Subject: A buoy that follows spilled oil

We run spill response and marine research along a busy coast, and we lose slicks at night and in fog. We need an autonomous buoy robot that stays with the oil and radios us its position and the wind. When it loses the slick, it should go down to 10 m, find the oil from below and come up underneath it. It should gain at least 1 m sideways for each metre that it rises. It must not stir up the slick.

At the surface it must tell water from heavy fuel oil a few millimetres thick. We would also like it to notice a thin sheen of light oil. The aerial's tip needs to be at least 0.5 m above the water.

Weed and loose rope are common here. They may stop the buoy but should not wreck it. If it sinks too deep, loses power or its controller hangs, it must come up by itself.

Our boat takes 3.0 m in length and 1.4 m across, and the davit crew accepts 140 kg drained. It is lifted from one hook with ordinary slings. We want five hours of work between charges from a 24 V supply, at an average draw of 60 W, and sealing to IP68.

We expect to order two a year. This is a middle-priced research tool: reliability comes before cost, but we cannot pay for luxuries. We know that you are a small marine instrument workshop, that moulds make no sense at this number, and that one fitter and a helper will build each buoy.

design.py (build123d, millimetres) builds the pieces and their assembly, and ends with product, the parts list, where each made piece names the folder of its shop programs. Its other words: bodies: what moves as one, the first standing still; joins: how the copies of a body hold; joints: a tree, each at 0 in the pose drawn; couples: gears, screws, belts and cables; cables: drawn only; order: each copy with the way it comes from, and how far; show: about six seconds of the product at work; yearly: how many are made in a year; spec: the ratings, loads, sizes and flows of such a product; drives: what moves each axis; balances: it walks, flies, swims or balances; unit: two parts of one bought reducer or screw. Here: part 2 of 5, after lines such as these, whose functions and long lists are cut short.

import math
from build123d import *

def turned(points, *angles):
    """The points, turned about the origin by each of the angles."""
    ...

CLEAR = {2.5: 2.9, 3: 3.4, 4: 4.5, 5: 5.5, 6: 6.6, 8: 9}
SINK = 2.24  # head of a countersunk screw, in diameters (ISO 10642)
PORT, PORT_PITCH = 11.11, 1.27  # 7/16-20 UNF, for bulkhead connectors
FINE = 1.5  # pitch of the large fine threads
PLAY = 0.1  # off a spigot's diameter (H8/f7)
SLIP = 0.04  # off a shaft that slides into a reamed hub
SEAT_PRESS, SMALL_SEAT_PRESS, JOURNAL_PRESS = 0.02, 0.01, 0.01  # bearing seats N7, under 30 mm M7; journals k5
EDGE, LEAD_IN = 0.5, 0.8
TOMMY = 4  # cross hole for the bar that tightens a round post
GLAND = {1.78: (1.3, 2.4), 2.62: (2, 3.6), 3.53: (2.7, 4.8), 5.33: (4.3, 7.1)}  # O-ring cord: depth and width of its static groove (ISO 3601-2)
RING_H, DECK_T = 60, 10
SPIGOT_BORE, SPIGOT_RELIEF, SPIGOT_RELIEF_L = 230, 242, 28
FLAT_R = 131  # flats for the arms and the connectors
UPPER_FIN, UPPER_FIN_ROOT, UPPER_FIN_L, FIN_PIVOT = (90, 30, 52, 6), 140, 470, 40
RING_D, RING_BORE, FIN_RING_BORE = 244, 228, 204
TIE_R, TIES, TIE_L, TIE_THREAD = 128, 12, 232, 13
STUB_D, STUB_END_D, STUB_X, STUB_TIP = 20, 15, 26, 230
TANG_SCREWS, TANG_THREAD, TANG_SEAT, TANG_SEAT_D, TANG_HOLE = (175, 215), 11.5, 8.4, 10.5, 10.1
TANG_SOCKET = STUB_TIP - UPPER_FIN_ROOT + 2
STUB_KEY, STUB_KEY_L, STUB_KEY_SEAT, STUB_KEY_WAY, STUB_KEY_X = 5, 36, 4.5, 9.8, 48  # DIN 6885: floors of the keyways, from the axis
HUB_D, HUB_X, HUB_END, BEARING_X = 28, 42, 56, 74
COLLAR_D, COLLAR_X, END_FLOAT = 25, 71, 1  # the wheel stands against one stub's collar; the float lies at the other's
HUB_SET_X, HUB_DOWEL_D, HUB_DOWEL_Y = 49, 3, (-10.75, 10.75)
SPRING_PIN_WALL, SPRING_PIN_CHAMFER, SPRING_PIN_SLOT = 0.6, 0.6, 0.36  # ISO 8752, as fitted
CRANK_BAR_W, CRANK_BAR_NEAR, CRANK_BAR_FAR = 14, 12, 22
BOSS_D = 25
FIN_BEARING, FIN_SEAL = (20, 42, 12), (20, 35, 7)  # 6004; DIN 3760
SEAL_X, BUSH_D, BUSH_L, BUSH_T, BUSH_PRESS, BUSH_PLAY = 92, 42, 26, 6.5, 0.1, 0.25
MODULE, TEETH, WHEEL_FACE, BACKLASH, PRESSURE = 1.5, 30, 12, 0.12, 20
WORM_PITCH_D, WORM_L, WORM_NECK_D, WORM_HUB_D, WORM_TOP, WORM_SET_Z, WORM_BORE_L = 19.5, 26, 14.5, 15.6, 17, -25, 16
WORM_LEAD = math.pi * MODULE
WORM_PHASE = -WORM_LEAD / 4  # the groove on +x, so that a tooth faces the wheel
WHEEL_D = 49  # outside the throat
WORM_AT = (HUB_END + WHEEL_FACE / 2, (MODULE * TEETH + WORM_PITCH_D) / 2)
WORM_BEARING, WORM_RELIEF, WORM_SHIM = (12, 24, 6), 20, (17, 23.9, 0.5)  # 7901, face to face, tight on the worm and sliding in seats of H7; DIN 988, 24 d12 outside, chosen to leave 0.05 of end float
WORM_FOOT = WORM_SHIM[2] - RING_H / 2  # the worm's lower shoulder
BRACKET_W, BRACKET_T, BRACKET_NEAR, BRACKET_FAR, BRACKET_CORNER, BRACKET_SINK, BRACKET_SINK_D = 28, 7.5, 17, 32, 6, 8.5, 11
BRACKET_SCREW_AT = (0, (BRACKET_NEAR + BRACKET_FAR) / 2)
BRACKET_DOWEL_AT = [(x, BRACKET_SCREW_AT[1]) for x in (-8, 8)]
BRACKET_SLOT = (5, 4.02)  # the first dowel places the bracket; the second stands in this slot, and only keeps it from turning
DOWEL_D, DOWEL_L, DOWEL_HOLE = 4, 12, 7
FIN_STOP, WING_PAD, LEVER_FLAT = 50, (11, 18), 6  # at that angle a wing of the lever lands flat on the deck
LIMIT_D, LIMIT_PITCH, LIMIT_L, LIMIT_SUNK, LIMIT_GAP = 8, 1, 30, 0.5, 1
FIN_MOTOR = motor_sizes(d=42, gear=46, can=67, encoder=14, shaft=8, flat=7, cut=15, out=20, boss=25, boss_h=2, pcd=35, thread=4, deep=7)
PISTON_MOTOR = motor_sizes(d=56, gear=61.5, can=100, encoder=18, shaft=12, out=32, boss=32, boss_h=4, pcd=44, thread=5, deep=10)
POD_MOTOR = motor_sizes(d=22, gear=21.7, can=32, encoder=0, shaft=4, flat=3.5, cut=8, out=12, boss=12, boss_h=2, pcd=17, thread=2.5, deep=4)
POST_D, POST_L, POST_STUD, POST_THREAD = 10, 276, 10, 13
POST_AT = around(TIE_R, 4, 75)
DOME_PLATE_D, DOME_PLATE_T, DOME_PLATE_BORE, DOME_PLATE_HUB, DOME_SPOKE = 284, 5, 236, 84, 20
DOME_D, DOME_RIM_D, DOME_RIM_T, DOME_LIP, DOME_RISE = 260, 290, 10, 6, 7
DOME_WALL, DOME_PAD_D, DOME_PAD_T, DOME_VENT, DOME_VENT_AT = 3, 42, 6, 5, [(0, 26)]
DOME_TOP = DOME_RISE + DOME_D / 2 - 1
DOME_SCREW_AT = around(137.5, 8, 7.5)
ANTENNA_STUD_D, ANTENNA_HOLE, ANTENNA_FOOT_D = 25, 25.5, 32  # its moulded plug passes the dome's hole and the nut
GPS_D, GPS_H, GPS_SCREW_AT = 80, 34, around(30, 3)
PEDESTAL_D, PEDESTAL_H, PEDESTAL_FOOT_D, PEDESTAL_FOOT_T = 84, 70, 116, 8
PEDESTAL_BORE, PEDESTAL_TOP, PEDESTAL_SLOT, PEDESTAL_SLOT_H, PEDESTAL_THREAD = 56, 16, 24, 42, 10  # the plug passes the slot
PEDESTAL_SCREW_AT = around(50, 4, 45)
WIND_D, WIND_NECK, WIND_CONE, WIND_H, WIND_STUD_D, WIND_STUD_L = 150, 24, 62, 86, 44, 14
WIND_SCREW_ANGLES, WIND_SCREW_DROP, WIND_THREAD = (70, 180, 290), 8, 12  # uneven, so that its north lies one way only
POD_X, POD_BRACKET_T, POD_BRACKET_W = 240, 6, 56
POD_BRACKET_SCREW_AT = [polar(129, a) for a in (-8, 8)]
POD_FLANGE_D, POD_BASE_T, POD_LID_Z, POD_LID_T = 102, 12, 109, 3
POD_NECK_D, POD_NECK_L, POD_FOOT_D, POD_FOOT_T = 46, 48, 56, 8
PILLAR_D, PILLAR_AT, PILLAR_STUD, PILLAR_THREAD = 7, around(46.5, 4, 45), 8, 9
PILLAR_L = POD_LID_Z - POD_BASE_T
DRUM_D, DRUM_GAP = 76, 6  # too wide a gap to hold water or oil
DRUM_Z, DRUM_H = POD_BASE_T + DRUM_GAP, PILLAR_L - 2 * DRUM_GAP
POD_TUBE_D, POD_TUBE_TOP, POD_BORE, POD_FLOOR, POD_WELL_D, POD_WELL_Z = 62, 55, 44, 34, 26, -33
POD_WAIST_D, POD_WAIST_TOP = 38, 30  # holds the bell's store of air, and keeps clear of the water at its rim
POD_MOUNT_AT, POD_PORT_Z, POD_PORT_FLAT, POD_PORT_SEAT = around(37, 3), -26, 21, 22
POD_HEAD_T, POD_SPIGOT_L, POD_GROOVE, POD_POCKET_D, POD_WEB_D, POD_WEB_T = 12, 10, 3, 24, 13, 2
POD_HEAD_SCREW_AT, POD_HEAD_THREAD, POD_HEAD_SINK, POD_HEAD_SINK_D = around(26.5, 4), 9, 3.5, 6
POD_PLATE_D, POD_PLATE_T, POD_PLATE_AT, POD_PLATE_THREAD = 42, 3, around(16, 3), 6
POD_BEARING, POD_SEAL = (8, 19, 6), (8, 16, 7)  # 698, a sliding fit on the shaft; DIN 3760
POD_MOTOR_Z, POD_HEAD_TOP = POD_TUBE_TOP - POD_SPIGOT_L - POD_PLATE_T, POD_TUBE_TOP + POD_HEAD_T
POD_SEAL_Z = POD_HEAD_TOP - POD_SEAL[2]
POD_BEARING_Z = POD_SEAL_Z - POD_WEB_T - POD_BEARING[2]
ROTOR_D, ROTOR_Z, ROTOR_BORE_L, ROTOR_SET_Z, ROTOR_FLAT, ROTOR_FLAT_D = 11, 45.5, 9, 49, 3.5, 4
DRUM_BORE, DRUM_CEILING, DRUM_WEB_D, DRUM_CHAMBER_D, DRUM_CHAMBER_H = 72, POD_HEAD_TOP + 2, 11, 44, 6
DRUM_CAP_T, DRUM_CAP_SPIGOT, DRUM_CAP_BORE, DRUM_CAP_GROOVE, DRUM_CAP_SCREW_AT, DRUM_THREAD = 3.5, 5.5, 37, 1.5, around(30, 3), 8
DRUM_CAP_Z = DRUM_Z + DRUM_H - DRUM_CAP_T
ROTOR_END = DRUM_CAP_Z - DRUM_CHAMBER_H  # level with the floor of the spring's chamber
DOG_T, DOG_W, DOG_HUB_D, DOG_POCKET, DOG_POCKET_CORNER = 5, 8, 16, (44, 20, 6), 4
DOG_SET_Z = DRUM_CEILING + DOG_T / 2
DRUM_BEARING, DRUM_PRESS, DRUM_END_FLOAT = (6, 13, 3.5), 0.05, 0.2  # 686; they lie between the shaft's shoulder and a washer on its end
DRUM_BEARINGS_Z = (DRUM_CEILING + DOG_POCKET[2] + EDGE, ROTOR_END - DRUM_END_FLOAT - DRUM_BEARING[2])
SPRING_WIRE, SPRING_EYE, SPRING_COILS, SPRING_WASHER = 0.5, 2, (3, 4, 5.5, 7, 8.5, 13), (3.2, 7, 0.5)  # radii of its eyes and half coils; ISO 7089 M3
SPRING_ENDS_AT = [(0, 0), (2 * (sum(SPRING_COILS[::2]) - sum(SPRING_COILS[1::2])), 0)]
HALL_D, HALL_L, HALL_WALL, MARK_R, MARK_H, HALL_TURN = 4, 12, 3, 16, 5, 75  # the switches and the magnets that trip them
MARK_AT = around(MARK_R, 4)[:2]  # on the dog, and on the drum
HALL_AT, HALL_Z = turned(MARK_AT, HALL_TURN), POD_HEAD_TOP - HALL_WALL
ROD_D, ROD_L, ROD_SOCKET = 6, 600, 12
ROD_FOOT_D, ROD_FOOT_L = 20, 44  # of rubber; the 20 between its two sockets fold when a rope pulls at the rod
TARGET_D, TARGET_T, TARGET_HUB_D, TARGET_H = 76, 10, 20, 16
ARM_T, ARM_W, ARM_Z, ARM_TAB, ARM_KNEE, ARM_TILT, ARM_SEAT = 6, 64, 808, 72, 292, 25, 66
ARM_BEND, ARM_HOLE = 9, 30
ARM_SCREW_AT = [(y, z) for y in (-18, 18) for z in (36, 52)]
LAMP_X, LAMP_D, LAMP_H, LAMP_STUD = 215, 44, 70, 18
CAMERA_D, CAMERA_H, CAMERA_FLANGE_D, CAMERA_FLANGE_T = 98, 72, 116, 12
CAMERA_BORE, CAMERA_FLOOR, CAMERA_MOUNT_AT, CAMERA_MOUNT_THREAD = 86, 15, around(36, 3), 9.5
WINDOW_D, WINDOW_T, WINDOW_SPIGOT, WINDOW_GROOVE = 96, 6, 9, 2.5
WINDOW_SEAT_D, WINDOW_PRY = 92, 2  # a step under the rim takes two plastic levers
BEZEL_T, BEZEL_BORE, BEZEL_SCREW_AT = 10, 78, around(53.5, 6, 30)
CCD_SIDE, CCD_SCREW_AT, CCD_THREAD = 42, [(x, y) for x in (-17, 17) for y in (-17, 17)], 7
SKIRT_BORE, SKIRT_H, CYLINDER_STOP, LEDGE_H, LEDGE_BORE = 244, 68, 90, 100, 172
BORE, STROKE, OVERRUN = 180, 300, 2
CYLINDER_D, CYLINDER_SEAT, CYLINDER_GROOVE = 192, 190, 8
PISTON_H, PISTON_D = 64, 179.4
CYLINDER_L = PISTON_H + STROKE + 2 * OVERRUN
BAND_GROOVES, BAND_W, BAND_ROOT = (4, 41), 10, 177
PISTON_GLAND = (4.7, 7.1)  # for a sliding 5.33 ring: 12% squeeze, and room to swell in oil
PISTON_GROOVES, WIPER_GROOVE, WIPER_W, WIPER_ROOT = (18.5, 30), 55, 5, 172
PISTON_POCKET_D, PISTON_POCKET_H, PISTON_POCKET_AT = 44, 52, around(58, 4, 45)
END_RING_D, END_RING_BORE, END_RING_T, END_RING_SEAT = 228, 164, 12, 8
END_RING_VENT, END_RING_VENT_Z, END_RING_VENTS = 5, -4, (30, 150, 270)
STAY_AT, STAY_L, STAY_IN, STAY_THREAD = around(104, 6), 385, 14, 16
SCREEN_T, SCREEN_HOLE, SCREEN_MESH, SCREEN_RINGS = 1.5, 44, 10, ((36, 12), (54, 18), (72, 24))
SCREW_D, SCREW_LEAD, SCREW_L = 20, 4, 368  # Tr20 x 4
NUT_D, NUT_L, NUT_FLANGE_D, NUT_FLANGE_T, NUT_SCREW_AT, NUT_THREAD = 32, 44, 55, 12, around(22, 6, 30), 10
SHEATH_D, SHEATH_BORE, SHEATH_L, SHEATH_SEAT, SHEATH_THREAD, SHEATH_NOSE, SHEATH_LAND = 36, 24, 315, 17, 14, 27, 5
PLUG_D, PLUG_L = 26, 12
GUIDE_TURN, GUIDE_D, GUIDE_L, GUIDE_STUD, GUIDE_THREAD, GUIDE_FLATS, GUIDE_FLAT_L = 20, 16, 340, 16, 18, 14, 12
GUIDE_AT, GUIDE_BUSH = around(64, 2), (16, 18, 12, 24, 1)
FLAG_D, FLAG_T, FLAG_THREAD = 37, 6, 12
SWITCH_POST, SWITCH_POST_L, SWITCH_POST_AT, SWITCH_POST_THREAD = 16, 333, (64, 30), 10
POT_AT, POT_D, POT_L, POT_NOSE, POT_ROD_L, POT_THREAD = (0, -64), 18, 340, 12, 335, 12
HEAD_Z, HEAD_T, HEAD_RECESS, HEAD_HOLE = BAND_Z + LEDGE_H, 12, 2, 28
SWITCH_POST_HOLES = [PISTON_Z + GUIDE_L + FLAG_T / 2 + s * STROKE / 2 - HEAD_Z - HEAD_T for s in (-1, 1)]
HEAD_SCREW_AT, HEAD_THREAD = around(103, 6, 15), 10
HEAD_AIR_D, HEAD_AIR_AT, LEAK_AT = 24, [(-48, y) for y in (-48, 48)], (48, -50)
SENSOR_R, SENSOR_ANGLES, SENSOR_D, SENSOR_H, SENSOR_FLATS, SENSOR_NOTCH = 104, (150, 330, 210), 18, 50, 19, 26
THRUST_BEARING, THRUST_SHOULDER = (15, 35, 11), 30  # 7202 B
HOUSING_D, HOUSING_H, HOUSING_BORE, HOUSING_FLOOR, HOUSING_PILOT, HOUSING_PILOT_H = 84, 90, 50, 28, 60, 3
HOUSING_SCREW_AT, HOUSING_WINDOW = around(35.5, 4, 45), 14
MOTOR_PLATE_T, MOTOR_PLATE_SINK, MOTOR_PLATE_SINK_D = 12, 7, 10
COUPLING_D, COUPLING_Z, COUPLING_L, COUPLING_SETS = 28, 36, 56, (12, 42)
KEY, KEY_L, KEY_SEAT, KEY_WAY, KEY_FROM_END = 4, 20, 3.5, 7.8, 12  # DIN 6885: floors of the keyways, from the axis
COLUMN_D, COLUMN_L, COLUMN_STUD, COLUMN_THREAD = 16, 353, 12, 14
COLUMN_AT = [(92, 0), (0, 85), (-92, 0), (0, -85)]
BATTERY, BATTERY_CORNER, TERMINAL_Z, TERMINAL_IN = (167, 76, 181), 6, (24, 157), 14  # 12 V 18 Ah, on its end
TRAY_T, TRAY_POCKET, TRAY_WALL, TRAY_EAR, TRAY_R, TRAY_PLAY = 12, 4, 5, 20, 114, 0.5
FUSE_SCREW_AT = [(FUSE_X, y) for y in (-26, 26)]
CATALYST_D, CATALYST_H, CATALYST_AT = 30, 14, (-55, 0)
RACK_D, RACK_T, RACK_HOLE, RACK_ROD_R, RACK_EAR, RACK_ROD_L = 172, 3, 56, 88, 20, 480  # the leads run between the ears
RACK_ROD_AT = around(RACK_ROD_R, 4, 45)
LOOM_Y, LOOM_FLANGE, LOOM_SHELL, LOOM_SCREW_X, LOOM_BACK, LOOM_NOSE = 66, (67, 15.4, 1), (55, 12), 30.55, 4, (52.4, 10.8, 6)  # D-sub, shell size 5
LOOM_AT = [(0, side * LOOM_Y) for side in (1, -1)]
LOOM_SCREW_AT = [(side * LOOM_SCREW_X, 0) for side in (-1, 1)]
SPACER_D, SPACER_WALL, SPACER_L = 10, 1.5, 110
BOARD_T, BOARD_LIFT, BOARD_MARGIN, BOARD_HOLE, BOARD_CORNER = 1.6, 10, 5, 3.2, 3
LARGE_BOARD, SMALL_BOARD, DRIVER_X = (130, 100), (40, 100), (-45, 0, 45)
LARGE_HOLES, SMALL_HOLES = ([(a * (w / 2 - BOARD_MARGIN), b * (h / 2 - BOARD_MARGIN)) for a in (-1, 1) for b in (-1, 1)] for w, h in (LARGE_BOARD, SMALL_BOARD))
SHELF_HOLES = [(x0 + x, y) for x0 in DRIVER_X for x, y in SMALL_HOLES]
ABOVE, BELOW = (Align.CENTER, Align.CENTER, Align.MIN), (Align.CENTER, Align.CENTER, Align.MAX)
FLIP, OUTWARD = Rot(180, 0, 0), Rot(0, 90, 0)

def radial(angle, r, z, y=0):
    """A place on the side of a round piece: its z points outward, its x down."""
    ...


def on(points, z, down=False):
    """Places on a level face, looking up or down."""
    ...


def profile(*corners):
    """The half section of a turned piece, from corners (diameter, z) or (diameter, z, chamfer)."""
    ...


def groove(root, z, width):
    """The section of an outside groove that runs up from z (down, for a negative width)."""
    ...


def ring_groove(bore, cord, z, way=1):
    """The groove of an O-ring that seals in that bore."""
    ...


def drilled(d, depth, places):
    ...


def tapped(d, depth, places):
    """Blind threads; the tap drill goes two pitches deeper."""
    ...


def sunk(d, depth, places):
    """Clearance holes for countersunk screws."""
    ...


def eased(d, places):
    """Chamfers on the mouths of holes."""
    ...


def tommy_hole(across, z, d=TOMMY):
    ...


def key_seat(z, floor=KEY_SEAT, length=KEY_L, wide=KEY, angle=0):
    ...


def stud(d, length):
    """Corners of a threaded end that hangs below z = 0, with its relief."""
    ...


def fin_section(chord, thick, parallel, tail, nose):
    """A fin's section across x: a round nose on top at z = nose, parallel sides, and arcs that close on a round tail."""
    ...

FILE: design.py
def make_fin_bush():
    bore, body = STUB_D + BUSH_PLAY, FIN_SEAL[1] + BUSH_PRESS  # the bore closes when it is pressed in, and swells in water
    with BuildPart() as bush:
        revolve(profile((bore, -BUSH_L, EDGE), (body, -BUSH_L, 1), (body, 0), (BUSH_D, 0), (BUSH_D, BUSH_T, 1), (bore, BUSH_T, 1)))
    return bush.part


def make_fin_stub():
    end, journal, track, tang, seat_end = STUB_END_D - SLIP, STUB_D + JOURNAL_PRESS, STUB_D - SLIP, STUB_D - PLAY, BEARING_X + FIN_BEARING[2]
    with BuildPart() as stub:
        revolve(profile((0, STUB_X), (end, STUB_X, 1), (end, COLLAR_X), (COLLAR_D, COLLAR_X, EDGE), (COLLAR_D, BEARING_X, EDGE), (journal, BEARING_X), (journal, seat_end),
                        (track, seat_end + 1), (track, UPPER_FIN_ROOT - 1), (tang, UPPER_FIN_ROOT), (tang, STUB_TIP, 1), (0, STUB_TIP)))
        extrude(key_seat(STUB_KEY_X, STUB_KEY_SEAT, STUB_KEY_L, STUB_KEY, 180), STUB_KEY, mode=Mode.SUBTRACT)
        drilled(TANG_SEAT_D, STUB_D / 2 - TANG_SEAT, [radial(180, STUB_D / 2, z) for z in TANG_SCREWS])
        tapped(6, TANG_THREAD, [radial(180, TANG_SEAT, z) for z in TANG_SCREWS])
    return stub.part


def crank_web():
    """The crank seen along its axis: a round hub that narrows to the bar."""
    with BuildSketch(Plane.YZ) as web:
        Circle(HUB_D / 2)
        with Locations((0, -CRANK_BAR_FAR / 2)):
            Rectangle(CRANK_BAR_W, CRANK_BAR_FAR)
        fillet([v for v in web.vertices() if abs(math.hypot(v.X, v.Y) - HUB_D / 2) < 0.01 and v.Y < -1], 7)
    return web.sketch


def make_crank():
    with BuildPart() as crank:
        extrude(crank_web(), HUB_X, both=True)
        with Locations((0, 0, -CRANK_BAR_NEAR)):  # room for the other pair's crank
            Box(2 * STUB_X, 2 * HUB_D, 2 * HUB_D, align=ABOVE, mode=Mode.SUBTRACT)
        drilled(STUB_END_D, 2 * HUB_X, [radial(0, HUB_X, 0)])
        eased(STUB_END_D, [radial(a, HUB_X, 0) for a in (0, 180)])
        Box(2 * HUB_X, STUB_KEY, 2 * STUB_KEY_WAY, mode=Mode.SUBTRACT)  # keyways above and below: one crank lies upside down
        drilled(HUB_DOWEL_D, DOWEL_HOLE, hub_dowels())
    return crank.part


def hub_dowels():
    """On both ends of the crank: spring pins hold wheel and lever in line with it while the stubs go in. They give by the scatter of their holes; the stub centres, and its key drives."""
    return [radial(a, HUB_X, 0, y) for a in (0, 180) for y in HUB_DOWEL_Y]


def keyed_bore(end):
    """Bore, keyway and dowel holes of a hub that runs from the crank to end."""
    drilled(STUB_END_D, end - HUB_X, [Pos(0, 0, end)])
    eased(STUB_END_D, [Pos(0, 0, end)])
    with Locations((0, 0, HUB_X)):
        Box(STUB_KEY_WAY, STUB_KEY, end - HUB_X, align=(Align.MAX, Align.CENTER, Align.MIN), mode=Mode.SUBTRACT)
    drilled(HUB_DOWEL_D, DOWEL_HOLE, on([(0, y) for y in HUB_DOWEL_Y], HUB_X, down=True))


def wheel_gap(w):
    """The gap that the worm's thread rolls into the wheel, at w from the wheel's mid-plane; it lies about +y."""
    pitch, rise, lean = MODULE * TEETH / 2, -MODULE / 2, math.tan(math.radians(PRESSURE))
    root, tip = max(WORM_PITCH_D / 2 - 1.15 * MODULE, math.hypot(w, WORM_AT[1] - WHEEL_D / 2 - 0.3)), WORM_PITCH_D / 2 + 1.1 * MODULE

    def rolled(x, y, along):
        return Vector(*turned([(x, y)], math.degrees((x - along) / pitch))[0], WORM_AT[0] + w)

    flanks, floor = [], []
    for side in (1, -1):
        flanks.append([])
        for r in (root + (tip - root) * k / 5 for k in range(6)):
            near = math.sqrt(r * r - w * w)
            along = side * (WORM_LEAD - worm_gap(r) + 2 * BACKLASH) / 2 + rise * math.asin(w / r)
            slope = side * lean * near / r + rise * w / r**2
            flanks[-1].append(rolled((near - WORM_PITCH_D / 2) / slope, WORM_AT[1] - near, along))  # where this point of the thread touches
        floor.append(rolled(0, WORM_AT[1] - near - 0.15 * MODULE, along))
    left, right = flanks
    mouth = [p + (0, MODULE, 0) for p in (right[0], left[0])]
    return Wire([Edge.make_spline(left), *Wire.make_polygon([left[-1], *floor, right[-1]], close=False).edges(),
                 Edge.make_spline(right[::-1]), *Wire.make_polygon([right[0], *mouth, left[0]], close=False).edges()])


def make_worm_wheel():
    """A stock wheel with a throat, which wraps the worm and bears on it along a line; its hub is finished by the supplier."""
    face_end, half = HUB_END + WHEEL_FACE, WHEEL_FACE / 2 + 0.2
    gap = Solid.make_loft([wheel_gap(half * k / 2) for k in range(-2, 3)])
    with BuildPart() as wheel:
        revolve(profile((0, HUB_X), (HUB_D, HUB_X, EDGE), (HUB_D, HUB_END), (WHEEL_D, HUB_END, 1), (WHEEL_D, face_end, 1), (BOSS_D, face_end), (BOSS_D, COLLAR_X, EDGE), (0, COLLAR_X)))
        with Locations((0, 0, WORM_AT[0])):
            Torus(WORM_AT[1], WORM_PITCH_D / 2 - MODULE, mode=Mode.SUBTRACT)
        with PolarLocations(0, TEETH):
            add(gap, mode=Mode.SUBTRACT)
        keyed_bore(COLLAR_X)
        drilled(4, HUB_D / 2, [radial(180, HUB_D / 2, HUB_SET_X)])
    return wheel.part


def worm_blank():
    journal, wide = WORM_BEARING[0] + JOURNAL_PRESS, WORM_BEARING[2]
    low, tip, end = WORM_FOOT, WORM_PITCH_D + 2 * MODULE, WORM_L / 2
    full = end - (tip - WORM_HUB_D) / 2  # both ends are chamfered to under the root, so that the thread runs out without a feather
    with BuildPart() as blank:
        revolve(profile((0, low - wide), (journal, low - wide, 0.3), (journal, low), (WORM_NECK_D, low), (WORM_NECK_D, low + 1), (WORM_HUB_D, low + 1), (WORM_HUB_D, -end),
                        (tip, -full), (tip, full), (WORM_HUB_D, end), (WORM_NECK_D, end), (WORM_NECK_D, WORM_TOP), (journal, WORM_TOP), (journal, WORM_TOP + wide, 0.3), (0, WORM_TOP + wide)))
        drilled(FIN_MOTOR["shaft"], WORM_BORE_L, [Pos(0, 0, low - wide) * FLIP])
        drilled(4, WORM_HUB_D / 2, [radial(0, WORM_HUB_D / 2, WORM_SET_Z)])
    return blank.part


def worm_gap(r):
    """Width of the worm's groove at a radius."""
    return WORM_LEAD / 2 + BACKLASH + 2 * (r - WORM_PITCH_D / 2) * math.tan(math.radians(PRESSURE))


def make_worm():
    root, over = WORM_PITCH_D / 2 - 1.25 * MODULE, WORM_PITCH_D / 2 + 1.25 * MODULE
    section = profile((2 * root, -worm_gap(root) / 2), (2 * over, -worm_gap(over) / 2), (2 * over, worm_gap(over) / 2), (2 * root, worm_gap(root) / 2))
    one_turn = Solid.sweep(section.face(), Wire([Edge.make_helix(WORM_LEAD, WORM_LEAD, WORM_PITCH_D / 2)]), is_frenet=True)
    with BuildPart() as worm:
        add(worm_blank())
        for k in range(-3, 4):
            with Locations((0, 0, WORM_PHASE + k * WORM_LEAD)):
                add(one_turn, mode=Mode.SUBTRACT)
    return worm.part


def bracket_plan():
    with BuildSketch() as plan:
        with Locations((0, BRACKET_FAR / 2)):
            Rectangle(BRACKET_W, BRACKET_FAR)
        fillet(plan.vertices().group_by(Axis.Y)[-1], BRACKET_CORNER)
        Circle(BRACKET_W / 2)
    return plan.sketch


def bracket_slot():
    with BuildSketch() as slot:
        with Locations(BRACKET_DOWEL_AT[1]):
            SlotOverall(*BRACKET_SLOT)
    return slot.sketch


def make_worm_bracket():
    under = RING_H / 2 + WORM_TOP
    with BuildPart() as bracket:
        extrude(bracket_plan(), under + BRACKET_T)
        with Locations((0, BRACKET_NEAR, 0)):
            Box(2 * BRACKET_W, 2 * BRACKET_W, under, align=(Align.CENTER, Align.MAX, Align.MIN), mode=Mode.SUBTRACT)
        drilled(WORM_BEARING[1], WORM_BEARING[2], [Pos(0, 0, under) * FLIP])
        drilled(WORM_RELIEF, BRACKET_T, [Pos(0, 0, under) * FLIP])
        drilled(CLEAR[6], under + BRACKET_T, on([BRACKET_SCREW_AT], under + BRACKET_T))
        drilled(BRACKET_SINK_D, BRACKET_SINK, on([BRACKET_SCREW_AT], under + BRACKET_T))
        drilled(DOWEL_D, DOWEL_HOLE, on(BRACKET_DOWEL_AT[:1], 0, down=True))
        extrude(bracket_slot(), DOWEL_HOLE, mode=Mode.SUBTRACT)
    return bracket.part


def lever_plan():
    """The lever seen along its axis, with x downward: a wing to each side."""
    wing = [(HUB_D / 2, LEVER_FLAT), *turned([(RING_H / 2, y) for y in WING_PAD], FIN_STOP), (-HUB_D / 2, LEVER_FLAT)]
    with BuildSketch() as plan:
        Polygon(*wing, *[(x, -y) for x, y in wing[::-1]], align=None)
        fillet(plan.vertices(), 1)
    return plan.sketch


def make_stop_lever():
    with BuildPart() as lever:
        extrude(Pos(0, 0, HUB_X) * lever_plan(), HUB_END - HUB_X)
        with Locations((0, 0, HUB_END)):  # carries the encoder's ring
            Cylinder(BOSS_D / 2 - SLIP / 2, COLLAR_X - END_FLOAT - HUB_END, align=ABOVE)
        keyed_bore(COLLAR_X - END_FLOAT)
    return lever.part


def make_upper_fin():
    with BuildPart() as fin:
        extrude(fin_section(*UPPER_FIN, FIN_PIVOT), UPPER_FIN_L, dir=(1, 0, 0))
        drilled(STUB_D, TANG_SOCKET, [radial(180, 0, 0)])
        drilled(TANG_HOLE, FIN_PIVOT, on([(x - UPPER_FIN_ROOT, 0) for x in TANG_SCREWS], FIN_PIVOT))  # the heads of two screws, tight on the stub, are the fin's keys
    return fin.part


# Head


def make_post():
    with BuildPart() as post:
        revolve(profile(*stud(6, POST_STUD), (POST_D, 0, EDGE), (POST_D, POST_L, EDGE), (0, POST_L)))
        tapped(5, POST_THREAD, [Pos(0, 0, POST_L)])
        tommy_hole(POST_D, POST_L / 2)
    return post.part


def make_dome_plate():
    with BuildPart() as plate:
        with BuildSketch() as windows:
            Circle(DOME_PLATE_BORE / 2)
            Circle(DOME_PLATE_HUB / 2, mode=Mode.SUBTRACT)
            for turn in (-15, 75):  # spokes to the posts
                Rectangle(DOME_PLATE_D, DOME_SPOKE, rotation=turn, mode=Mode.SUBTRACT)
            fillet(windows.vertices(), DOME_PLATE_T)
        Cylinder(DOME_PLATE_D / 2, DOME_PLATE_T, align=ABOVE)
        extrude(amount=DOME_PLATE_T, mode=Mode.SUBTRACT)
        sunk(5, DOME_PLATE_T, on(POST_AT, DOME_PLATE_T))
        drilled(4, DOME_PLATE_T, on(DOME_SCREW_AT, DOME_PLATE_T))
        drilled(CLEAR[4], DOME_PLATE_T, on(GPS_SCREW_AT, DOME_PLATE_T))
    return plate.part


def make_dome():
    r, seat = DOME_D / 2, DOME_PLATE_D / 2 + 0.5
    with BuildPart() as dome:
        with BuildSketch(Plane.XZ) as half:
            with Locations((0, DOME_RISE)):
                Circle(r)
            Rectangle(r, DOME_TOP, align=Align.MIN, mode=Mode.INTERSECT)
            with Locations((0, -DOME_LIP)):
                Rectangle(DOME_RIM_D / 2, DOME_RIM_T + DOME_LIP, align=Align.MIN)
            fillet(half.vertices().sort_by_distance((DOME_RIM_D / 2, DOME_RIM_T, 0))[0], 3)
            with Locations((0, DOME_RISE)):
                Circle(r - DOME_WALL, mode=Mode.SUBTRACT)
            with Locations((0, -DOME_LIP)):
                Rectangle(seat, DOME_LIP, align=Align.MIN, mode=Mode.SUBTRACT)
            with Locations((0, DOME_TOP - DOME_PAD_T)):  # pad under the antenna's nut
                Rectangle(DOME_PAD_D / 2, DOME_PAD_T - 1, align=Align.MIN)
        revolve(axis=Axis.Z)
        drilled(ANTENNA_HOLE, DOME_PAD_T, [Pos(0, 0, DOME_TOP)])
        drilled(DOME_VENT, 10, on(DOME_VENT_AT, DOME_TOP))
        drilled(CLEAR[4], DOME_RIM_T, on(DOME_SCREW_AT, DOME_RIM_T))
    return dome.part


def wind_screws(r, top):
    return [radial(a, r, top - WIND_SCREW_DROP) for a in WIND_SCREW_ANGLES]


def make_pedestal():
    under = PEDESTAL_H - PEDESTAL_TOP
    with BuildPart() as pedestal:
        revolve(profile((PEDESTAL_BORE, 0, EDGE), (PEDESTAL_FOOT_D, 0, EDGE), (PEDESTAL_FOOT_D, PEDESTAL_FOOT_T, 1), (PEDESTAL_D, PEDESTAL_FOOT_T), (PEDESTAL_D, PEDESTAL_H, 1),
                        (WIND_STUD_D, PEDESTAL_H, LEAD_IN), (WIND_STUD_D, under), (PEDESTAL_BORE, under)))
        sunk(5, (PEDESTAL_D - WIND_STUD_D) / 2 + 1, wind_screws(PEDESTAL_D / 2, PEDESTAL_H))
        drilled(CLEAR[5], PEDESTAL_FOOT_T, on(PEDESTAL_SCREW_AT, PEDESTAL_FOOT_T))
        Box(PEDESTAL_FOOT_D, PEDESTAL_SLOT, PEDESTAL_SLOT_H, align=(Align.MIN, Align.CENTER, Align.MIN), mode=Mode.SUBTRACT)  # for the lead and its plug
    return pedestal.part


# Viscosity pods


def make_pod_bracket():
    with BuildPart() as bracket:
        with BuildSketch():
            with Locations((POD_X / 2, 0)):
                Rectangle(POD_X, POD_BRACKET_W)
            Circle(RING_D / 2 + EDGE, mode=Mode.SUBTRACT)
            with Locations((POD_X, 0)):
                Circle(POD_FLANGE_D / 2)
                Circle(POD_FOOT_D / 2 + EDGE, mode=Mode.SUBTRACT)
                with Locations(*POD_MOUNT_AT):
                    Circle(CLEAR[5] / 2, mode=Mode.SUBTRACT)
            with Locations((TIE_R - 5, 0)):  # notch round the tie rod
                SlotCenterToCenter(10, 8, mode=Mode.SUBTRACT)
            with Locations(*POD_BRACKET_SCREW_AT):
                Circle(CLEAR[5] / 2, mode=Mode.SUBTRACT)
        extrude(amount=POD_BRACKET_T)
    return bracket.part


def make_pod_base():
    foot = POD_FOOT_T - POD_NECK_L
    with BuildPart() as base:
        revolve(profile((0, -POD_NECK_L), (POD_FOOT_D, -POD_NECK_L, 1), (POD_FOOT_D, foot), (POD_NECK_D, foot), (POD_NECK_D, -POD_BRACKET_T), (POD_FOOT_D, -POD_BRACKET_T), (POD_FOOT_D, 0),
                        (POD_FLANGE_D, 0, EDGE), (POD_FLANGE_D, POD_BASE_T, EDGE), (POD_WAIST_D, POD_BASE_T), (POD_WAIST_D, POD_WAIST_TOP), (POD_TUBE_D, POD_WAIST_TOP),
                        (POD_TUBE_D, POD_TUBE_TOP, EDGE), (POD_BORE, POD_TUBE_TOP, 1), (POD_BORE, POD_FLOOR), (POD_WELL_D, POD_FLOOR, EDGE), (POD_WELL_D, POD_WELL_Z), (0, POD_WELL_Z)))
        drilled(ROD_FOOT_D + PLAY, ROD_SOCKET, [Pos(0, 0, -POD_NECK_L) * FLIP])
        drilled(POD_PORT_SEAT, POD_NECK_D / 2 - POD_PORT_FLAT, [radial(180, POD_NECK_D / 2, POD_PORT_Z)])
        drilled(PORT, POD_NECK_D / 2, [radial(180, POD_NECK_D / 2, POD_PORT_Z)])
        drilled(4, POD_BASE_T, on(PILLAR_AT, POD_BASE_T))
        drilled(5, POD_BASE_T, on(POD_MOUNT_AT, POD_BASE_T))
        tapped(3, POD_HEAD_THREAD, on(POD_HEAD_SCREW_AT, POD_TUBE_TOP))
    return base.part


def make_pod_head():
    spigot, seat, low, top, web = POD_BORE - PLAY, POD_BEARING[1] - SMALL_SEAT_PRESS, POD_TUBE_TOP - POD_SPIGOT_L, POD_HEAD_TOP, POD_SEAL_Z - POD_WEB_T
    with BuildPart() as head:
        revolve(profile((POD_POCKET_D, low, EDGE), (spigot, low, 1), (spigot, POD_TUBE_TOP), (POD_TUBE_D, POD_TUBE_TOP, EDGE), (POD_TUBE_D, top, EDGE), (POD_SEAL[1], top, EDGE),
                        (POD_SEAL[1], POD_SEAL_Z), (POD_WEB_D, POD_SEAL_Z), (POD_WEB_D, web), (seat, web), (seat, POD_BEARING_Z, EDGE), (POD_POCKET_D, POD_BEARING_Z)))
        revolve(ring_groove(POD_BORE, 2.62, POD_TUBE_TOP - POD_GROOVE, -1), mode=Mode.SUBTRACT)
        drilled(CLEAR[3], POD_HEAD_T, on(POD_HEAD_SCREW_AT, top))
        drilled(POD_HEAD_SINK_D, POD_HEAD_SINK, on(POD_HEAD_SCREW_AT, top))
        tapped(3, POD_PLATE_THREAD, on(POD_PLATE_AT, low, down=True))
        drilled(HALL_D + PLAY, HALL_Z - low, on(HALL_AT, low, down=True))
    return head.part


def make_pod_motor_plate():
    with BuildPart() as plate:
        Cylinder(POD_PLATE_D / 2, POD_PLATE_T, align=ABOVE)
        drilled(POD_MOTOR["boss"] + PLAY, POD_PLATE_T, [Pos(0, 0, POD_PLATE_T)])
        drilled(CLEAR[2.5], POD_PLATE_T, on(POD_MOTOR["holes"], POD_PLATE_T))
        drilled(CLEAR[3], POD_PLATE_T, on(POD_PLATE_AT, POD_PLATE_T))
        drilled(CLEAR[4], POD_PLATE_T, on(HALL_AT, POD_PLATE_T))  # for the leads of the Hall switches
    return plate.part


def make_rotor_shaft():
    journal, pivot, shoulder = POD_BEARING[0] - SLIP / 2, DRUM_BEARING[0] - SLIP / 2, DRUM_BEARINGS_Z[0]
    with BuildPart() as shaft:
        revolve(profile((0, ROTOR_Z), (ROTOR_D, ROTOR_Z, EDGE), (ROTOR_D, POD_BEARING_Z, EDGE), (journal, POD_BEARING_Z), (journal, shoulder - 1), (journal - 0.6, shoulder),
                        (pivot, shoulder), (pivot, ROTOR_END, 0.3), (0, ROTOR_END)))
        drilled(POD_MOTOR["shaft"], ROTOR_BORE_L, [Pos(0, 0, ROTOR_Z) * FLIP])
        drilled(3, ROTOR_D / 2, [radial(0, ROTOR_D / 2, ROTOR_SET_Z)])
        drilled(ROTOR_FLAT_D, POD_BEARING[0] / 2 - ROTOR_FLAT, [radial(90, POD_BEARING[0] / 2, DOG_SET_Z)])  # seat of the dog's set screw
        tapped(3, DRUM_THREAD, [Pos(0, 0, ROTOR_END)])
    return shaft.part


def dog_plan():
    with BuildSketch() as plan:
        SlotCenterToCenter(2 * MARK_R, DOG_W)
        Circle(DOG_HUB_D / 2)
        fillet([v for v in plan.vertices() if abs(math.hypot(v.X, v.Y) - DOG_HUB_D / 2) < 0.01], 2)
    return plan.sketch


def make_drive_dog():
    with BuildPart() as dog:
        extrude(dog_plan(), DOG_T)
        drilled(POD_BEARING[0], DOG_T, [Pos(0, 0, DOG_T)])
        drilled(HALL_D + PLAY, DOG_T, on(MARK_AT[:1], DOG_T))
        drilled(3, DOG_HUB_D / 2, [radial(90, DOG_HUB_D / 2, DOG_T / 2)])
    return dog.part


def dog_pocket():
    with BuildSketch(Plane.XY.offset(DRUM_CEILING)) as pocket:
        RectangleRounded(*DOG_POCKET[:2], DOG_POCKET_CORNER)
    return pocket.sketch

def make_pod_drum():
    seat, mouth, (lower, upper) = DRUM_BEARING[1] - DRUM_PRESS, DRUM_CEILING + DOG_POCKET[2], DRUM_BEARINGS_Z
    with BuildPart() as drum:
        revolve(profile((DRUM_BORE, DRUM_Z, EDGE), (DRUM_D, DRUM_Z, EDGE), (DRUM_D, DRUM_CAP_Z), (DRUM_CHAMBER_D, DRUM_CAP_Z, LEAD_IN), (DRUM_CHAMBER_D, ROTOR_END),
                        (seat, ROTOR_END, EDGE), (seat, upper), (DRUM_WEB_D, upper), (DRUM_WEB_D, lower + DRUM_BEARING[2]), (seat, lower + DRUM_BEARING[2]),
                        (seat, mouth, EDGE), (DOG_HUB_D, mouth), (DOG_HUB_D, DRUM_CEILING), (DRUM_BORE, DRUM_CEILING)))
        extrude(dog_pocket(), DOG_POCKET[2], mode=Mode.SUBTRACT)
        drilled(HALL_D - 2 * DRUM_PRESS, MARK_H, on(MARK_AT[1:], DRUM_CEILING, down=True))
        tapped(3, DRUM_THREAD, on(SPRING_ENDS_AT[1:], ROTOR_END) + on(DRUM_CAP_SCREW_AT, DRUM_CAP_Z))
    return drum.part


def make_drum_cap():
    spigot = DRUM_CHAMBER_D - PLAY
    with BuildPart() as cap:
        revolve(profile((0, 0), (DRUM_CAP_BORE, 0), (DRUM_CAP_BORE, -DRUM_CAP_SPIGOT), (spigot, -DRUM_CAP_SPIGOT, EDGE), (spigot, 0), (DRUM_D, 0), (DRUM_D, DRUM_CAP_T, 1), (0, DRUM_CAP_T)))
        revolve(ring_groove(DRUM_CHAMBER_D, 1.78, -DRUM_CAP_GROOVE, -1), mode=Mode.SUBTRACT)
        sunk(3, DRUM_CAP_T, on(DRUM_CAP_SCREW_AT, DRUM_CAP_T))
    return cap.part


def make_pod_pillar():
    with BuildPart() as pillar:
        revolve(profile(*stud(4, PILLAR_STUD), (PILLAR_D, 0, 0.3), (PILLAR_D, PILLAR_L, 0.3), (0, PILLAR_L)))
        tapped(4, PILLAR_THREAD, [Pos(0, 0, PILLAR_L)])
        tommy_hole(PILLAR_D, PILLAR_L / 2, TOMMY - 1)
    return pillar.part


def make_pod_lid():
    with BuildPart() as lid:
        Cylinder(POD_FLANGE_D / 2, POD_LID_T, align=ABOVE)
        drilled(CLEAR[4], POD_LID_T, on(PILLAR_AT, POD_LID_T))
    return lid.part


def make_target():
    bore = ROD_D + PLAY
    with BuildPart() as target:
        revolve(profile((bore, 0), (TARGET_D, 0, 2), (TARGET_D, TARGET_T, 2), (TARGET_HUB_D, TARGET_T), (TARGET_HUB_D, TARGET_H, 1), (bore, TARGET_H)))
    return target.part


# Cameras

KNEE = Pos(ARM_KNEE, 0, -ARM_BEND) * Rot(0, ARM_TILT, 0) * Pos(0, 0, ARM_BEND)  # where the arm's sloping end begins
CAMERA_SEAT = KNEE * Pos(ARM_SEAT, 0, ARM_T)


def arm_end():
    """The arm's sloping end, from the knee on: a round seat for the camera."""
    with BuildSketch() as end:
        with Locations((ARM_SEAT / 2, 0)):
            Rectangle(ARM_SEAT, ARM_W)
        with Locations((ARM_SEAT, 0)):
            Circle(CAMERA_D / 2)
            Circle(ARM_HOLE / 2, mode=Mode.SUBTRACT)
            with Locations(*CAMERA_MOUNT_AT):
                Circle(CLEAR[5] / 2, mode=Mode.SUBTRACT)
    return end.sketch


def make_camera_arm():
    middle = ARM_BEND + ARM_T / 2
    with BuildPart() as arm:
        with BuildSketch(Plane.XZ):
            with BuildLine():
                tab = Line((FLAT_R + ARM_T / 2, ARM_TAB), (FLAT_R + ARM_T / 2, ARM_BEND + ARM_T))
                heel = JernArc(tab @ 1, (0, -1), middle, 90)
                run = Line(heel @ 1, (ARM_KNEE, ARM_T / 2))
                JernArc(run @ 1, (1, 0), middle, -ARM_TILT)
            trace(line_width=ARM_T)
        extrude(amount=ARM_W / 2, both=True)
        extrude(KNEE * arm_end(), ARM_T)
        drilled(CLEAR[6], ARM_T, [radial(0, FLAT_R + ARM_T, z, y) for y, z in ARM_SCREW_AT])
        drilled(CLEAR[8], ARM_T, [Pos(LAMP_X, 0, ARM_T)])
    return arm.part


def make_camera_can():
    under = CAMERA_H - CAMERA_FLANGE_T
    with BuildPart() as can:
        revolve(profile((PORT, 0), (CAMERA_D, 0, 1), (CAMERA_D, under), (CAMERA_FLANGE_D, under, EDGE), (CAMERA_FLANGE_D, CAMERA_H, EDGE), (CAMERA_BORE, CAMERA_H, 1),
                        (CAMERA_BORE, CAMERA_FLOOR), (PORT, CAMERA_FLOOR)))
        drilled(4, CAMERA_FLANGE_T, on(BEZEL_SCREW_AT, CAMERA_H))
        tapped(3, CCD_THREAD, on(CCD_SCREW_AT, CAMERA_FLOOR))
        tapped(5, CAMERA_MOUNT_THREAD, on(CAMERA_MOUNT_AT, 0, down=True))
    return can.part


def make_window():
    spigot = CAMERA_BORE - 2 * PLAY
    with BuildPart() as window:
        revolve(profile((0, -WINDOW_SPIGOT), (spigot, -WINDOW_SPIGOT, EDGE), (spigot, 0), (WINDOW_SEAT_D, 0), (WINDOW_SEAT_D, WINDOW_PRY),
                        (WINDOW_D, WINDOW_PRY), (WINDOW_D, WINDOW_T, EDGE), (0, WINDOW_T)))
        revolve(ring_groove(CAMERA_BORE, 2.62, -WINDOW_GROOVE, -1), mode=Mode.SUBTRACT)
    return window.part


def make_bezel():
    seat = WINDOW_D + 4 * PLAY
    with BuildPart() as bezel:
        revolve(profile((seat, 0, 0.3), (CAMERA_FLANGE_D, 0, EDGE), (CAMERA_FLANGE_D, BEZEL_T, EDGE), (BEZEL_BORE, BEZEL_T, 2), (BEZEL_BORE, WINDOW_T), (seat, WINDOW_T)))
        drilled(CLEAR[4], BEZEL_T, on(BEZEL_SCREW_AT, BEZEL_T))
    return bezel.part


# Buoyancy unit


def make_cylinder(bore=BORE):
    end, top = CYLINDER_SEAT - PLAY, CYLINDER_L - (CYLINDER_STOP - SKIRT_H) - 2
    with BuildPart() as cylinder:
        revolve(profile((bore, 4), (bore + 3, 0), (end, 0, EDGE), (end, END_RING_SEAT + 2), (CYLINDER_D, END_RING_SEAT + 2), (CYLINDER_D, top), (end, top), (end, CYLINDER_L, 1), (bore, CYLINDER_L, EDGE)))
        revolve(ring_groove(CYLINDER_SEAT, 2.62, CYLINDER_L - CYLINDER_GROOVE, -1), mode=Mode.SUBTRACT)
    return cylinder.part


def make_piston():
    recess, bore, web, seat = NUT_FLANGE_D + 1, NUT_D + PLAY, SCREW_D + 2, SHEATH_SEAT - PISTON_H
    thread_end, core = SHEATH_THREAD - PISTON_H, SHEATH_D - FINE
    with BuildPart() as piston:
        revolve(profile((PISTON_D, 0, EDGE), (recess, 0, EDGE), (recess, -NUT_FLANGE_T), (bore, -NUT_FLANGE_T, EDGE), (bore, -NUT_L - EDGE), (web, -NUT_L - EDGE), (web, seat),
                        (core, seat), (core, thread_end), (SHEATH_D, thread_end), (SHEATH_D, -PISTON_H), (PISTON_D, -PISTON_H, 1)))
        for z in PISTON_GROOVES:
            revolve(groove(BORE - 2 * PISTON_GLAND[0], -z, -PISTON_GLAND[1]), mode=Mode.SUBTRACT)
        for z in BAND_GROOVES:
            revolve(groove(BAND_ROOT, -z, -BAND_W), mode=Mode.SUBTRACT)
        revolve(groove(WIPER_ROOT, -WIPER_GROOVE, -WIPER_W), mode=Mode.SUBTRACT)
        drilled(PISTON_POCKET_D, PISTON_POCKET_H, on(PISTON_POCKET_AT, 0))
        tapped(10, GUIDE_THREAD, on(GUIDE_AT, 0))
        tapped(5, POT_THREAD, on([POT_AT], 0))
        tapped(5, NUT_THREAD, on(NUT_SCREW_AT, -NUT_FLANGE_T))
    return piston.part


def make_sheath():
    land, gland, thread = SHEATH_D - FINE - 2 * PLAY, -GLAND[2.62][0], PLUG_L + 3 - SHEATH_L
    with BuildPart() as sheath:
        revolve(profile((SHEATH_BORE, 0), (SHEATH_NOSE, 0), (SHEATH_NOSE, gland), (land, gland), (land, -SHEATH_LAND), (SHEATH_D, -SHEATH_LAND - 1), (SHEATH_D, -SHEATH_L, EDGE),
                        (PLUG_D, -SHEATH_L), (PLUG_D, thread), (PLUG_D - FINE, thread), (PLUG_D - FINE, thread + 3), (SHEATH_BORE, thread + 3)))
    return sheath.part


def make_guide_rod():
    with BuildPart() as rod:
        revolve(profile(*stud(10, GUIDE_STUD), (GUIDE_D, 0, 0.3), (GUIDE_D, GUIDE_L, LEAD_IN), (0, GUIDE_L)))
        tapped(6, FLAG_THREAD, [Pos(0, 0, GUIDE_L)])
        with Locations(*[radial(a, GUIDE_FLATS / 2, GUIDE_L) for a in (90, 270)]):  # for a spanner
            Box(2 * GUIDE_FLAT_L, GUIDE_D, 2, align=ABOVE, mode=Mode.SUBTRACT)
    return rod.part


def make_flag():
    with BuildPart() as flag:
        Cylinder(FLAG_D / 2, FLAG_T, align=ABOVE)
        drilled(CLEAR[6], FLAG_T, [Pos(0, 0, FLAG_T)])
    return flag.part


def sensor_notches():
    with BuildSketch() as notches:
        with Locations(*[Rot(0, 0, a) * Pos(SENSOR_R + SENSOR_NOTCH / 4, 0) for a in SENSOR_ANGLES]):
            SlotCenterToCenter(SENSOR_NOTCH / 2, SENSOR_NOTCH)
    return notches.sketch


def make_head_plate():
    with BuildPart() as plate:
        revolve(profile((HEAD_HOLE, 0, EDGE), (SPIGOT_BORE - 2 * PLAY, 0, 1), (SPIGOT_BORE - 2 * PLAY, HEAD_T, EDGE), (HOUSING_D + PLAY, HEAD_T, EDGE),
                        (HOUSING_D + PLAY, HEAD_T - HEAD_RECESS), (HEAD_HOLE, HEAD_T - HEAD_RECESS)))
        drilled(CLEAR[6], HEAD_T, on(HEAD_SCREW_AT + turned([SWITCH_POST_AT], GUIDE_TURN), HEAD_T))
        extrude(sensor_notches(), HEAD_T, mode=Mode.SUBTRACT)
        drilled(8, HEAD_T, on(COLUMN_AT, HEAD_T))
        for d, points in ((6, HOUSING_SCREW_AT), (GUIDE_BUSH[1], GUIDE_AT), (POT_NOSE, [POT_AT]), (HEAD_AIR_D, HEAD_AIR_AT), (3, [LEAK_AT])):
            drilled(d, HEAD_T, on(turned(points, GUIDE_TURN), HEAD_T))
    return plate.part


def make_drive_housing():
    _, seat, wide = THRUST_BEARING
    pilot = HOUSING_H - HOUSING_PILOT_H - EDGE
    with BuildPart() as housing:
        revolve(profile((seat, 0, EDGE), (HOUSING_D, 0, EDGE), (HOUSING_D, HOUSING_H, EDGE), (HOUSING_PILOT, HOUSING_H, 0.3), (HOUSING_PILOT, pilot), (HOUSING_BORE, pilot),
                        (HOUSING_BORE, HOUSING_FLOOR), (THRUST_SHOULDER, HOUSING_FLOOR), (THRUST_SHOULDER, 2 * wide), (seat, 2 * wide)))
        drilled(CLEAR[6], HOUSING_H, on(HOUSING_SCREW_AT, HOUSING_H))
        drilled(HOUSING_WINDOW, 20, [radial(0, HOUSING_D / 2, COUPLING_Z + z) for z in COUPLING_SETS])  # for the key of the set screws
    return housing.part


def make_motor_plate():
    bore, pilot = PISTON_MOTOR["boss"] + PLAY, HOUSING_PILOT - PLAY
    with BuildPart() as plate:
        revolve(profile((bore, -HOUSING_PILOT_H), (pilot, -HOUSING_PILOT_H, EDGE), (pilot, 0), (HOUSING_D, 0, EDGE), (HOUSING_D, MOTOR_PLATE_T, EDGE), (bore, MOTOR_PLATE_T, EDGE)))
        drilled(CLEAR[6], MOTOR_PLATE_T, on(HOUSING_SCREW_AT, MOTOR_PLATE_T))
        drilled(CLEAR[5], MOTOR_PLATE_T + HOUSING_PILOT_H, on(PISTON_MOTOR["holes"], MOTOR_PLATE_T))
        drilled(MOTOR_PLATE_SINK_D, MOTOR_PLATE_SINK, on(PISTON_MOTOR["holes"], -HOUSING_PILOT_H, down=True))
    return plate.part


def make_coupling():
    bore = PISTON_MOTOR["shaft"]
    with BuildPart() as coupling:
        revolve(profile((bore, 0, EDGE), (COUPLING_D, 0, 1), (COUPLING_D, COUPLING_L, 1), (bore, COUPLING_L, EDGE)))
        Box(KEY_WAY, KEY, COUPLING_L, align=(Align.MIN, Align.CENTER, Align.MIN), mode=Mode.SUBTRACT)
        drilled(5, COUPLING_D / 2, [radial(0, COUPLING_D / 2, z) for z in COUPLING_SETS])
    return coupling.part


def make_end_ring():
    with BuildPart() as ring:
        revolve(profile((END_RING_BORE, -END_RING_T, 1), (END_RING_D, -END_RING_T, EDGE), (END_RING_D, END_RING_SEAT, EDGE), (CYLINDER_SEAT, END_RING_SEAT, 1), (CYLINDER_SEAT, 0), (END_RING_BORE, 0)))
        drilled(CLEAR[8], END_RING_T + END_RING_SEAT, on(STAY_AT, END_RING_SEAT))
        drilled(END_RING_VENT, (END_RING_D - END_RING_BORE) / 2 + 1, [radial(a, END_RING_D / 2, END_RING_VENT_Z) for a in END_RING_VENTS])  # let the air out from under the piston
    return ring.part


def make_screen():
    with BuildPart() as screen:
        with BuildSketch():
            Circle(END_RING_D / 2)
            Circle(SCREEN_HOLE / 2, mode=Mode.SUBTRACT)
            for r, count in SCREEN_RINGS:
                with PolarLocations(r, count):
                    Circle(SCREEN_MESH / 2, mode=Mode.SUBTRACT)
            with Locations(*STAY_AT):
                Circle(CLEAR[8] / 2, mode=Mode.SUBTRACT)
        extrude(amount=SCREEN_T)
    return screen.part


def make_switch_post():
    with BuildPart() as post:
        Box(SWITCH_POST, SWITCH_POST, SWITCH_POST_L, align=ABOVE)
        tapped(6, SWITCH_POST_THREAD, [FLIP])
        drilled(LIMIT_D, SWITCH_POST, [radial(90, SWITCH_POST / 2, z) for z in SWITCH_POST_HOLES])
    return post.part


# Battery and rack


def make_column():
    with BuildPart() as column:
        revolve(profile(*stud(8, COLUMN_STUD), (COLUMN_D, 0, EDGE), (COLUMN_D, COLUMN_L, EDGE), (0, COLUMN_L)))
        tapped(6, COLUMN_THREAD, [Pos(0, 0, COLUMN_L)])
        tommy_hole(COLUMN_D, COLUMN_L / 2)
    return column.part


def tray_plan():
    with BuildSketch() as plan:
        Rectangle(BATTERY[0] + 2 * TRAY_WALL, 2 * BATTERY[1] + 2 * TRAY_WALL)
        Circle(TRAY_R, mode=Mode.INTERSECT)
        SlotCenterToCenter(2 * COLUMN_AT[0][0], TRAY_EAR)
        SlotCenterToCenter(2 * COLUMN_AT[1][1], TRAY_EAR, rotation=90)
        fillet([v for v in plan.vertices() if abs(min(abs(v.X), abs(v.Y)) - TRAY_EAR / 2) < 0.01 and (abs(v.X) < 0.01 + BATTERY[0] / 2 + TRAY_WALL) and (abs(v.Y) < 0.01 + BATTERY[1] + TRAY_WALL)], 3)
    return plan.sketch


def make_battery_tray():
    with BuildPart() as tray:
        extrude(tray_plan(), TRAY_T)
        with BuildSketch(Plane.XY.offset(TRAY_T)):
            RectangleRounded(BATTERY[0] + 2 * TRAY_PLAY, 2 * BATTERY[1] + 2 * TRAY_PLAY, BATTERY_CORNER)
        extrude(amount=-TRAY_POCKET, mode=Mode.SUBTRACT)
        drilled(CLEAR[6], TRAY_T, on(COLUMN_AT, TRAY_T))
        drilled(3, TRAY_T, on(FUSE_SCREW_AT + [CATALYST_AT], TRAY_T))
    return tray.part


def loom_screws():
    return [(x0 + x, y0 + y) for x0, y0 in LOOM_AT for x, y in LOOM_SCREW_AT]


def make_shelf():
    with BuildPart() as shelf:
        with BuildSketch():
            Circle(RACK_D / 2)
            with PolarLocations(RACK_ROD_R - RACK_EAR / 2, 4, 45):
                SlotCenterToCenter(RACK_EAR, RACK_EAR)
            Circle(RACK_HOLE / 2, mode=Mode.SUBTRACT)
            with Locations(*RACK_ROD_AT):
                Circle(CLEAR[6] / 2, mode=Mode.SUBTRACT)
            with Locations(*LOOM_AT):
                RectangleRounded(LOOM_SHELL[0] + 1, LOOM_SHELL[1] + 1, 3, mode=Mode.SUBTRACT)
        extrude(amount=RACK_T)
        drilled(3, RACK_T, on(SHELF_HOLES + loom_screws(), RACK_T))
    return shelf.part


def make_rack_spacer():
    with BuildPart() as spacer:
        with BuildSketch():
            Circle(SPACER_D / 2)
            Circle(SPACER_D / 2 - SPACER_WALL, mode=Mode.SUBTRACT)
        extrude(amount=SPACER_L)
    return spacer.part


def bare_board(size, holes):
    with BuildPart() as board:
        with BuildSketch():
            RectangleRounded(*size, BOARD_CORNER)
            with Locations(*holes):
                Circle(BOARD_HOLE / 2, mode=Mode.SUBTRACT)
        extrude(amount=BOARD_T)
    return board.part


def make_power_board():
    return bare_board(LARGE_BOARD, LARGE_HOLES)


def make_control_board():
    return bare_board(LARGE_BOARD, LARGE_HOLES)


def make_driver_board():
    return bare_board(SMALL_BOARD, SMALL_HOLES)


def make_fin_driver_board():
    return bare_board(SMALL_BOARD, SMALL_HOLES)


# Standard parts

CAP_HEAD = {2.5: (4.5, 2), 3: (5.5, 2.5), 4: (7, 3), 5: (8.5, 4), 6: (10, 5), 8: (13, 6)}  # ISO 4762: head, key
BUTTON_HEAD = {4: (7.6, 2.2, 2.5), 6: (10.5, 3.3, 4)}  # ISO 7380: head, height, key
NUT_FLATS, NYLON_NUTS = {6: 10, 8: 13, 25: 30}, {6: (5.2, 7), 8: (6.8, 9.2)}  # ISO 7040: height of the hexagon, and in all
WASHER = (6.4, 12, 1.6)  # ISO 7089 M6
BONDING_WASHER = (6.4, 11, 0.7)  # DIN 6798 A M6, pressed flat


def hexagon(flats, z):
    with BuildSketch(Plane.XY.offset(z)) as sketch:
        RegularPolygon(flats / 2, 6, major_radius=False)
    return sketch.sketch


def shank(d, length):
    return [(0, -length), (d, -length, min(0.12 * d, 0.6)), (d, 0)]


def make_cap_screw(d, length):
    head, key = CAP_HEAD[d]
    with BuildPart() as screw:
        revolve(profile(*shank(d, length), (head, 0), (head, d, 0.1 * d), (0, d)))
        extrude(hexagon(key, d), -0.55 * d, mode=Mode.SUBTRACT)
    return screw.part


def make_button_screw(d, length):
    head, high, key = BUTTON_HEAD[d]
    with BuildPart() as screw:
        with BuildSketch(Plane.XZ):
            with BuildLine():
                Polyline((0.2 * head, high), (0, high), (0, -length), (0.4 * d, -length), (d / 2, 0.1 * d - length), (d / 2, 0), (head / 2, 0), (head / 2, 0.15 * high))
                RadiusArc((head / 2, 0.15 * high), (0.2 * head, high), -0.55 * head)
            make_face()
        revolve(axis=Axis.Z)
        extrude(hexagon(key, high), -0.6 * high, mode=Mode.SUBTRACT)
    return screw.part


def make_sunk_screw(d, length):
    with BuildPart() as screw:
        revolve(profile(*shank(d, length)[:2], (d, -(SINK - 1) * d / 2), (SINK * d, 0), (0, 0)))
        extrude(hexagon(CAP_HEAD[d][1] - 1, 0), -0.44 * d, mode=Mode.SUBTRACT)
    return screw.part


def make_set_screw(d, length):
    with BuildPart() as screw:
        revolve(profile(*shank(d, length), (0, 0)))
        extrude(hexagon(d / 2, 0), -0.39 * length, mode=Mode.SUBTRACT)
    return screw.part


def make_rod(d, length):
    with BuildPart() as rod:
        revolve(profile(*shank(d, length), (0, 0)))
    return rod.part


def make_nut(d, high):
    flats = NUT_FLATS[d]
    with BuildPart() as nut:
        extrude(hexagon(flats, 0), high)
        revolve(profile((d, 0), (1.2 * flats, 0, 0.1 * flats), (1.2 * flats, high, 0.1 * flats), (d, high)), mode=Mode.INTERSECT)
    return nut.part


def make_nylon_nut(d):
    steel, high = NYLON_NUTS[d]
    with BuildPart() as nut:
        add(make_nut(d, steel))
        revolve(profile((d, steel), (0.94 * NUT_FLATS[d], steel), (0.8 * NUT_FLATS[d], high), (d, high)))
    return nut.part


def make_key(length, wide):
    with BuildPart() as key:
        with BuildSketch():
            SlotOverall(length, wide)
        extrude(amount=wide)
        chamfer(key.edges().filter_by(Plane.XY), 0.2)
    return key.part


def make_ring(bore, outside, wide):
    with BuildPart() as ring:
        revolve(profile((bore, 0), (outside, 0), (outside, wide), (bore, wide)))
    return ring.part


def make_dowel(d, length):
    with BuildPart() as dowel:
        revolve(profile((0, 0), (d, 0, 0.1 * d), (d, length, 0.1 * d), (0, length)))
    return dowel.part


def make_spring_pin(d, length):
    """ISO 8752, as it sits in its hole. Its slot looks along +x."""
    bore, end = d - 2 * SPRING_PIN_WALL, d - SPRING_PIN_WALL
    with BuildPart() as pin:
        revolve(profile((bore, 0), (end, 0), (d, SPRING_PIN_CHAMFER), (d, length - SPRING_PIN_CHAMFER), (end, length), (bore, length)))
        Box(d, SPRING_PIN_SLOT, length, align=(Align.MIN, Align.CENTER, Align.MIN), mode=Mode.SUBTRACT)
    return pin.part


def make_o_ring(bore, cord):
    with BuildPart() as ring:
        Torus((bore + cord) / 2, cord / 2)
    return ring.part


def make_x_ring(bore, cord):
    """Four lobes, so that it can't roll in its groove."""
    lobe = cord / 5
    with BuildPart() as ring:
        with BuildSketch(Plane.XZ):
            with Locations(((bore + cord) / 2, 0)):
                Rectangle(cord - 1.2 * lobe, cord - 1.2 * lobe)
                with GridLocations(cord - 2 * lobe, cord - 2 * lobe, 2, 2):
                    Circle(lobe)
        revolve(axis=Axis.Z)
    return ring.part


def make_torque_spring():
    """A flat spiral of wire, with an eye for a screw at each end."""
    with BuildPart() as spring:
        with BuildLine() as wire:
            bend = JernArc((0, -SPRING_EYE, SPRING_WIRE / 2), (1, 0), SPRING_EYE, 270)
            for radius in SPRING_COILS:
                bend = JernArc(bend @ 1, bend % 1, radius, 180)
            JernArc(bend @ 1, bend % 1, SPRING_EYE, 270)
        with BuildSketch(Plane(wire.wire() @ 0, z_dir=wire.wire() % 0)):
            Circle(SPRING_WIRE / 2)
        sweep(path=wire.wire())
    return spring.part


def make_inner_ring(bore, outside, wide):
    land = bore + 0.32 * (outside - bore)
    with BuildPart() as ring:
        revolve(profile((bore, 0, 0.3), (land, 0), (land, wide), (bore, wide, 0.3)))
    return ring.part


def make_outer_ring(bore, outside, wide):
    inside = bore + 0.32 * (outside - bore) + 0.2
    with BuildPart() as ring:
        revolve(profile((inside, 0), (outside, 0, 0.3), (outside, wide, 0.3), (inside, wide)))
    return ring.part
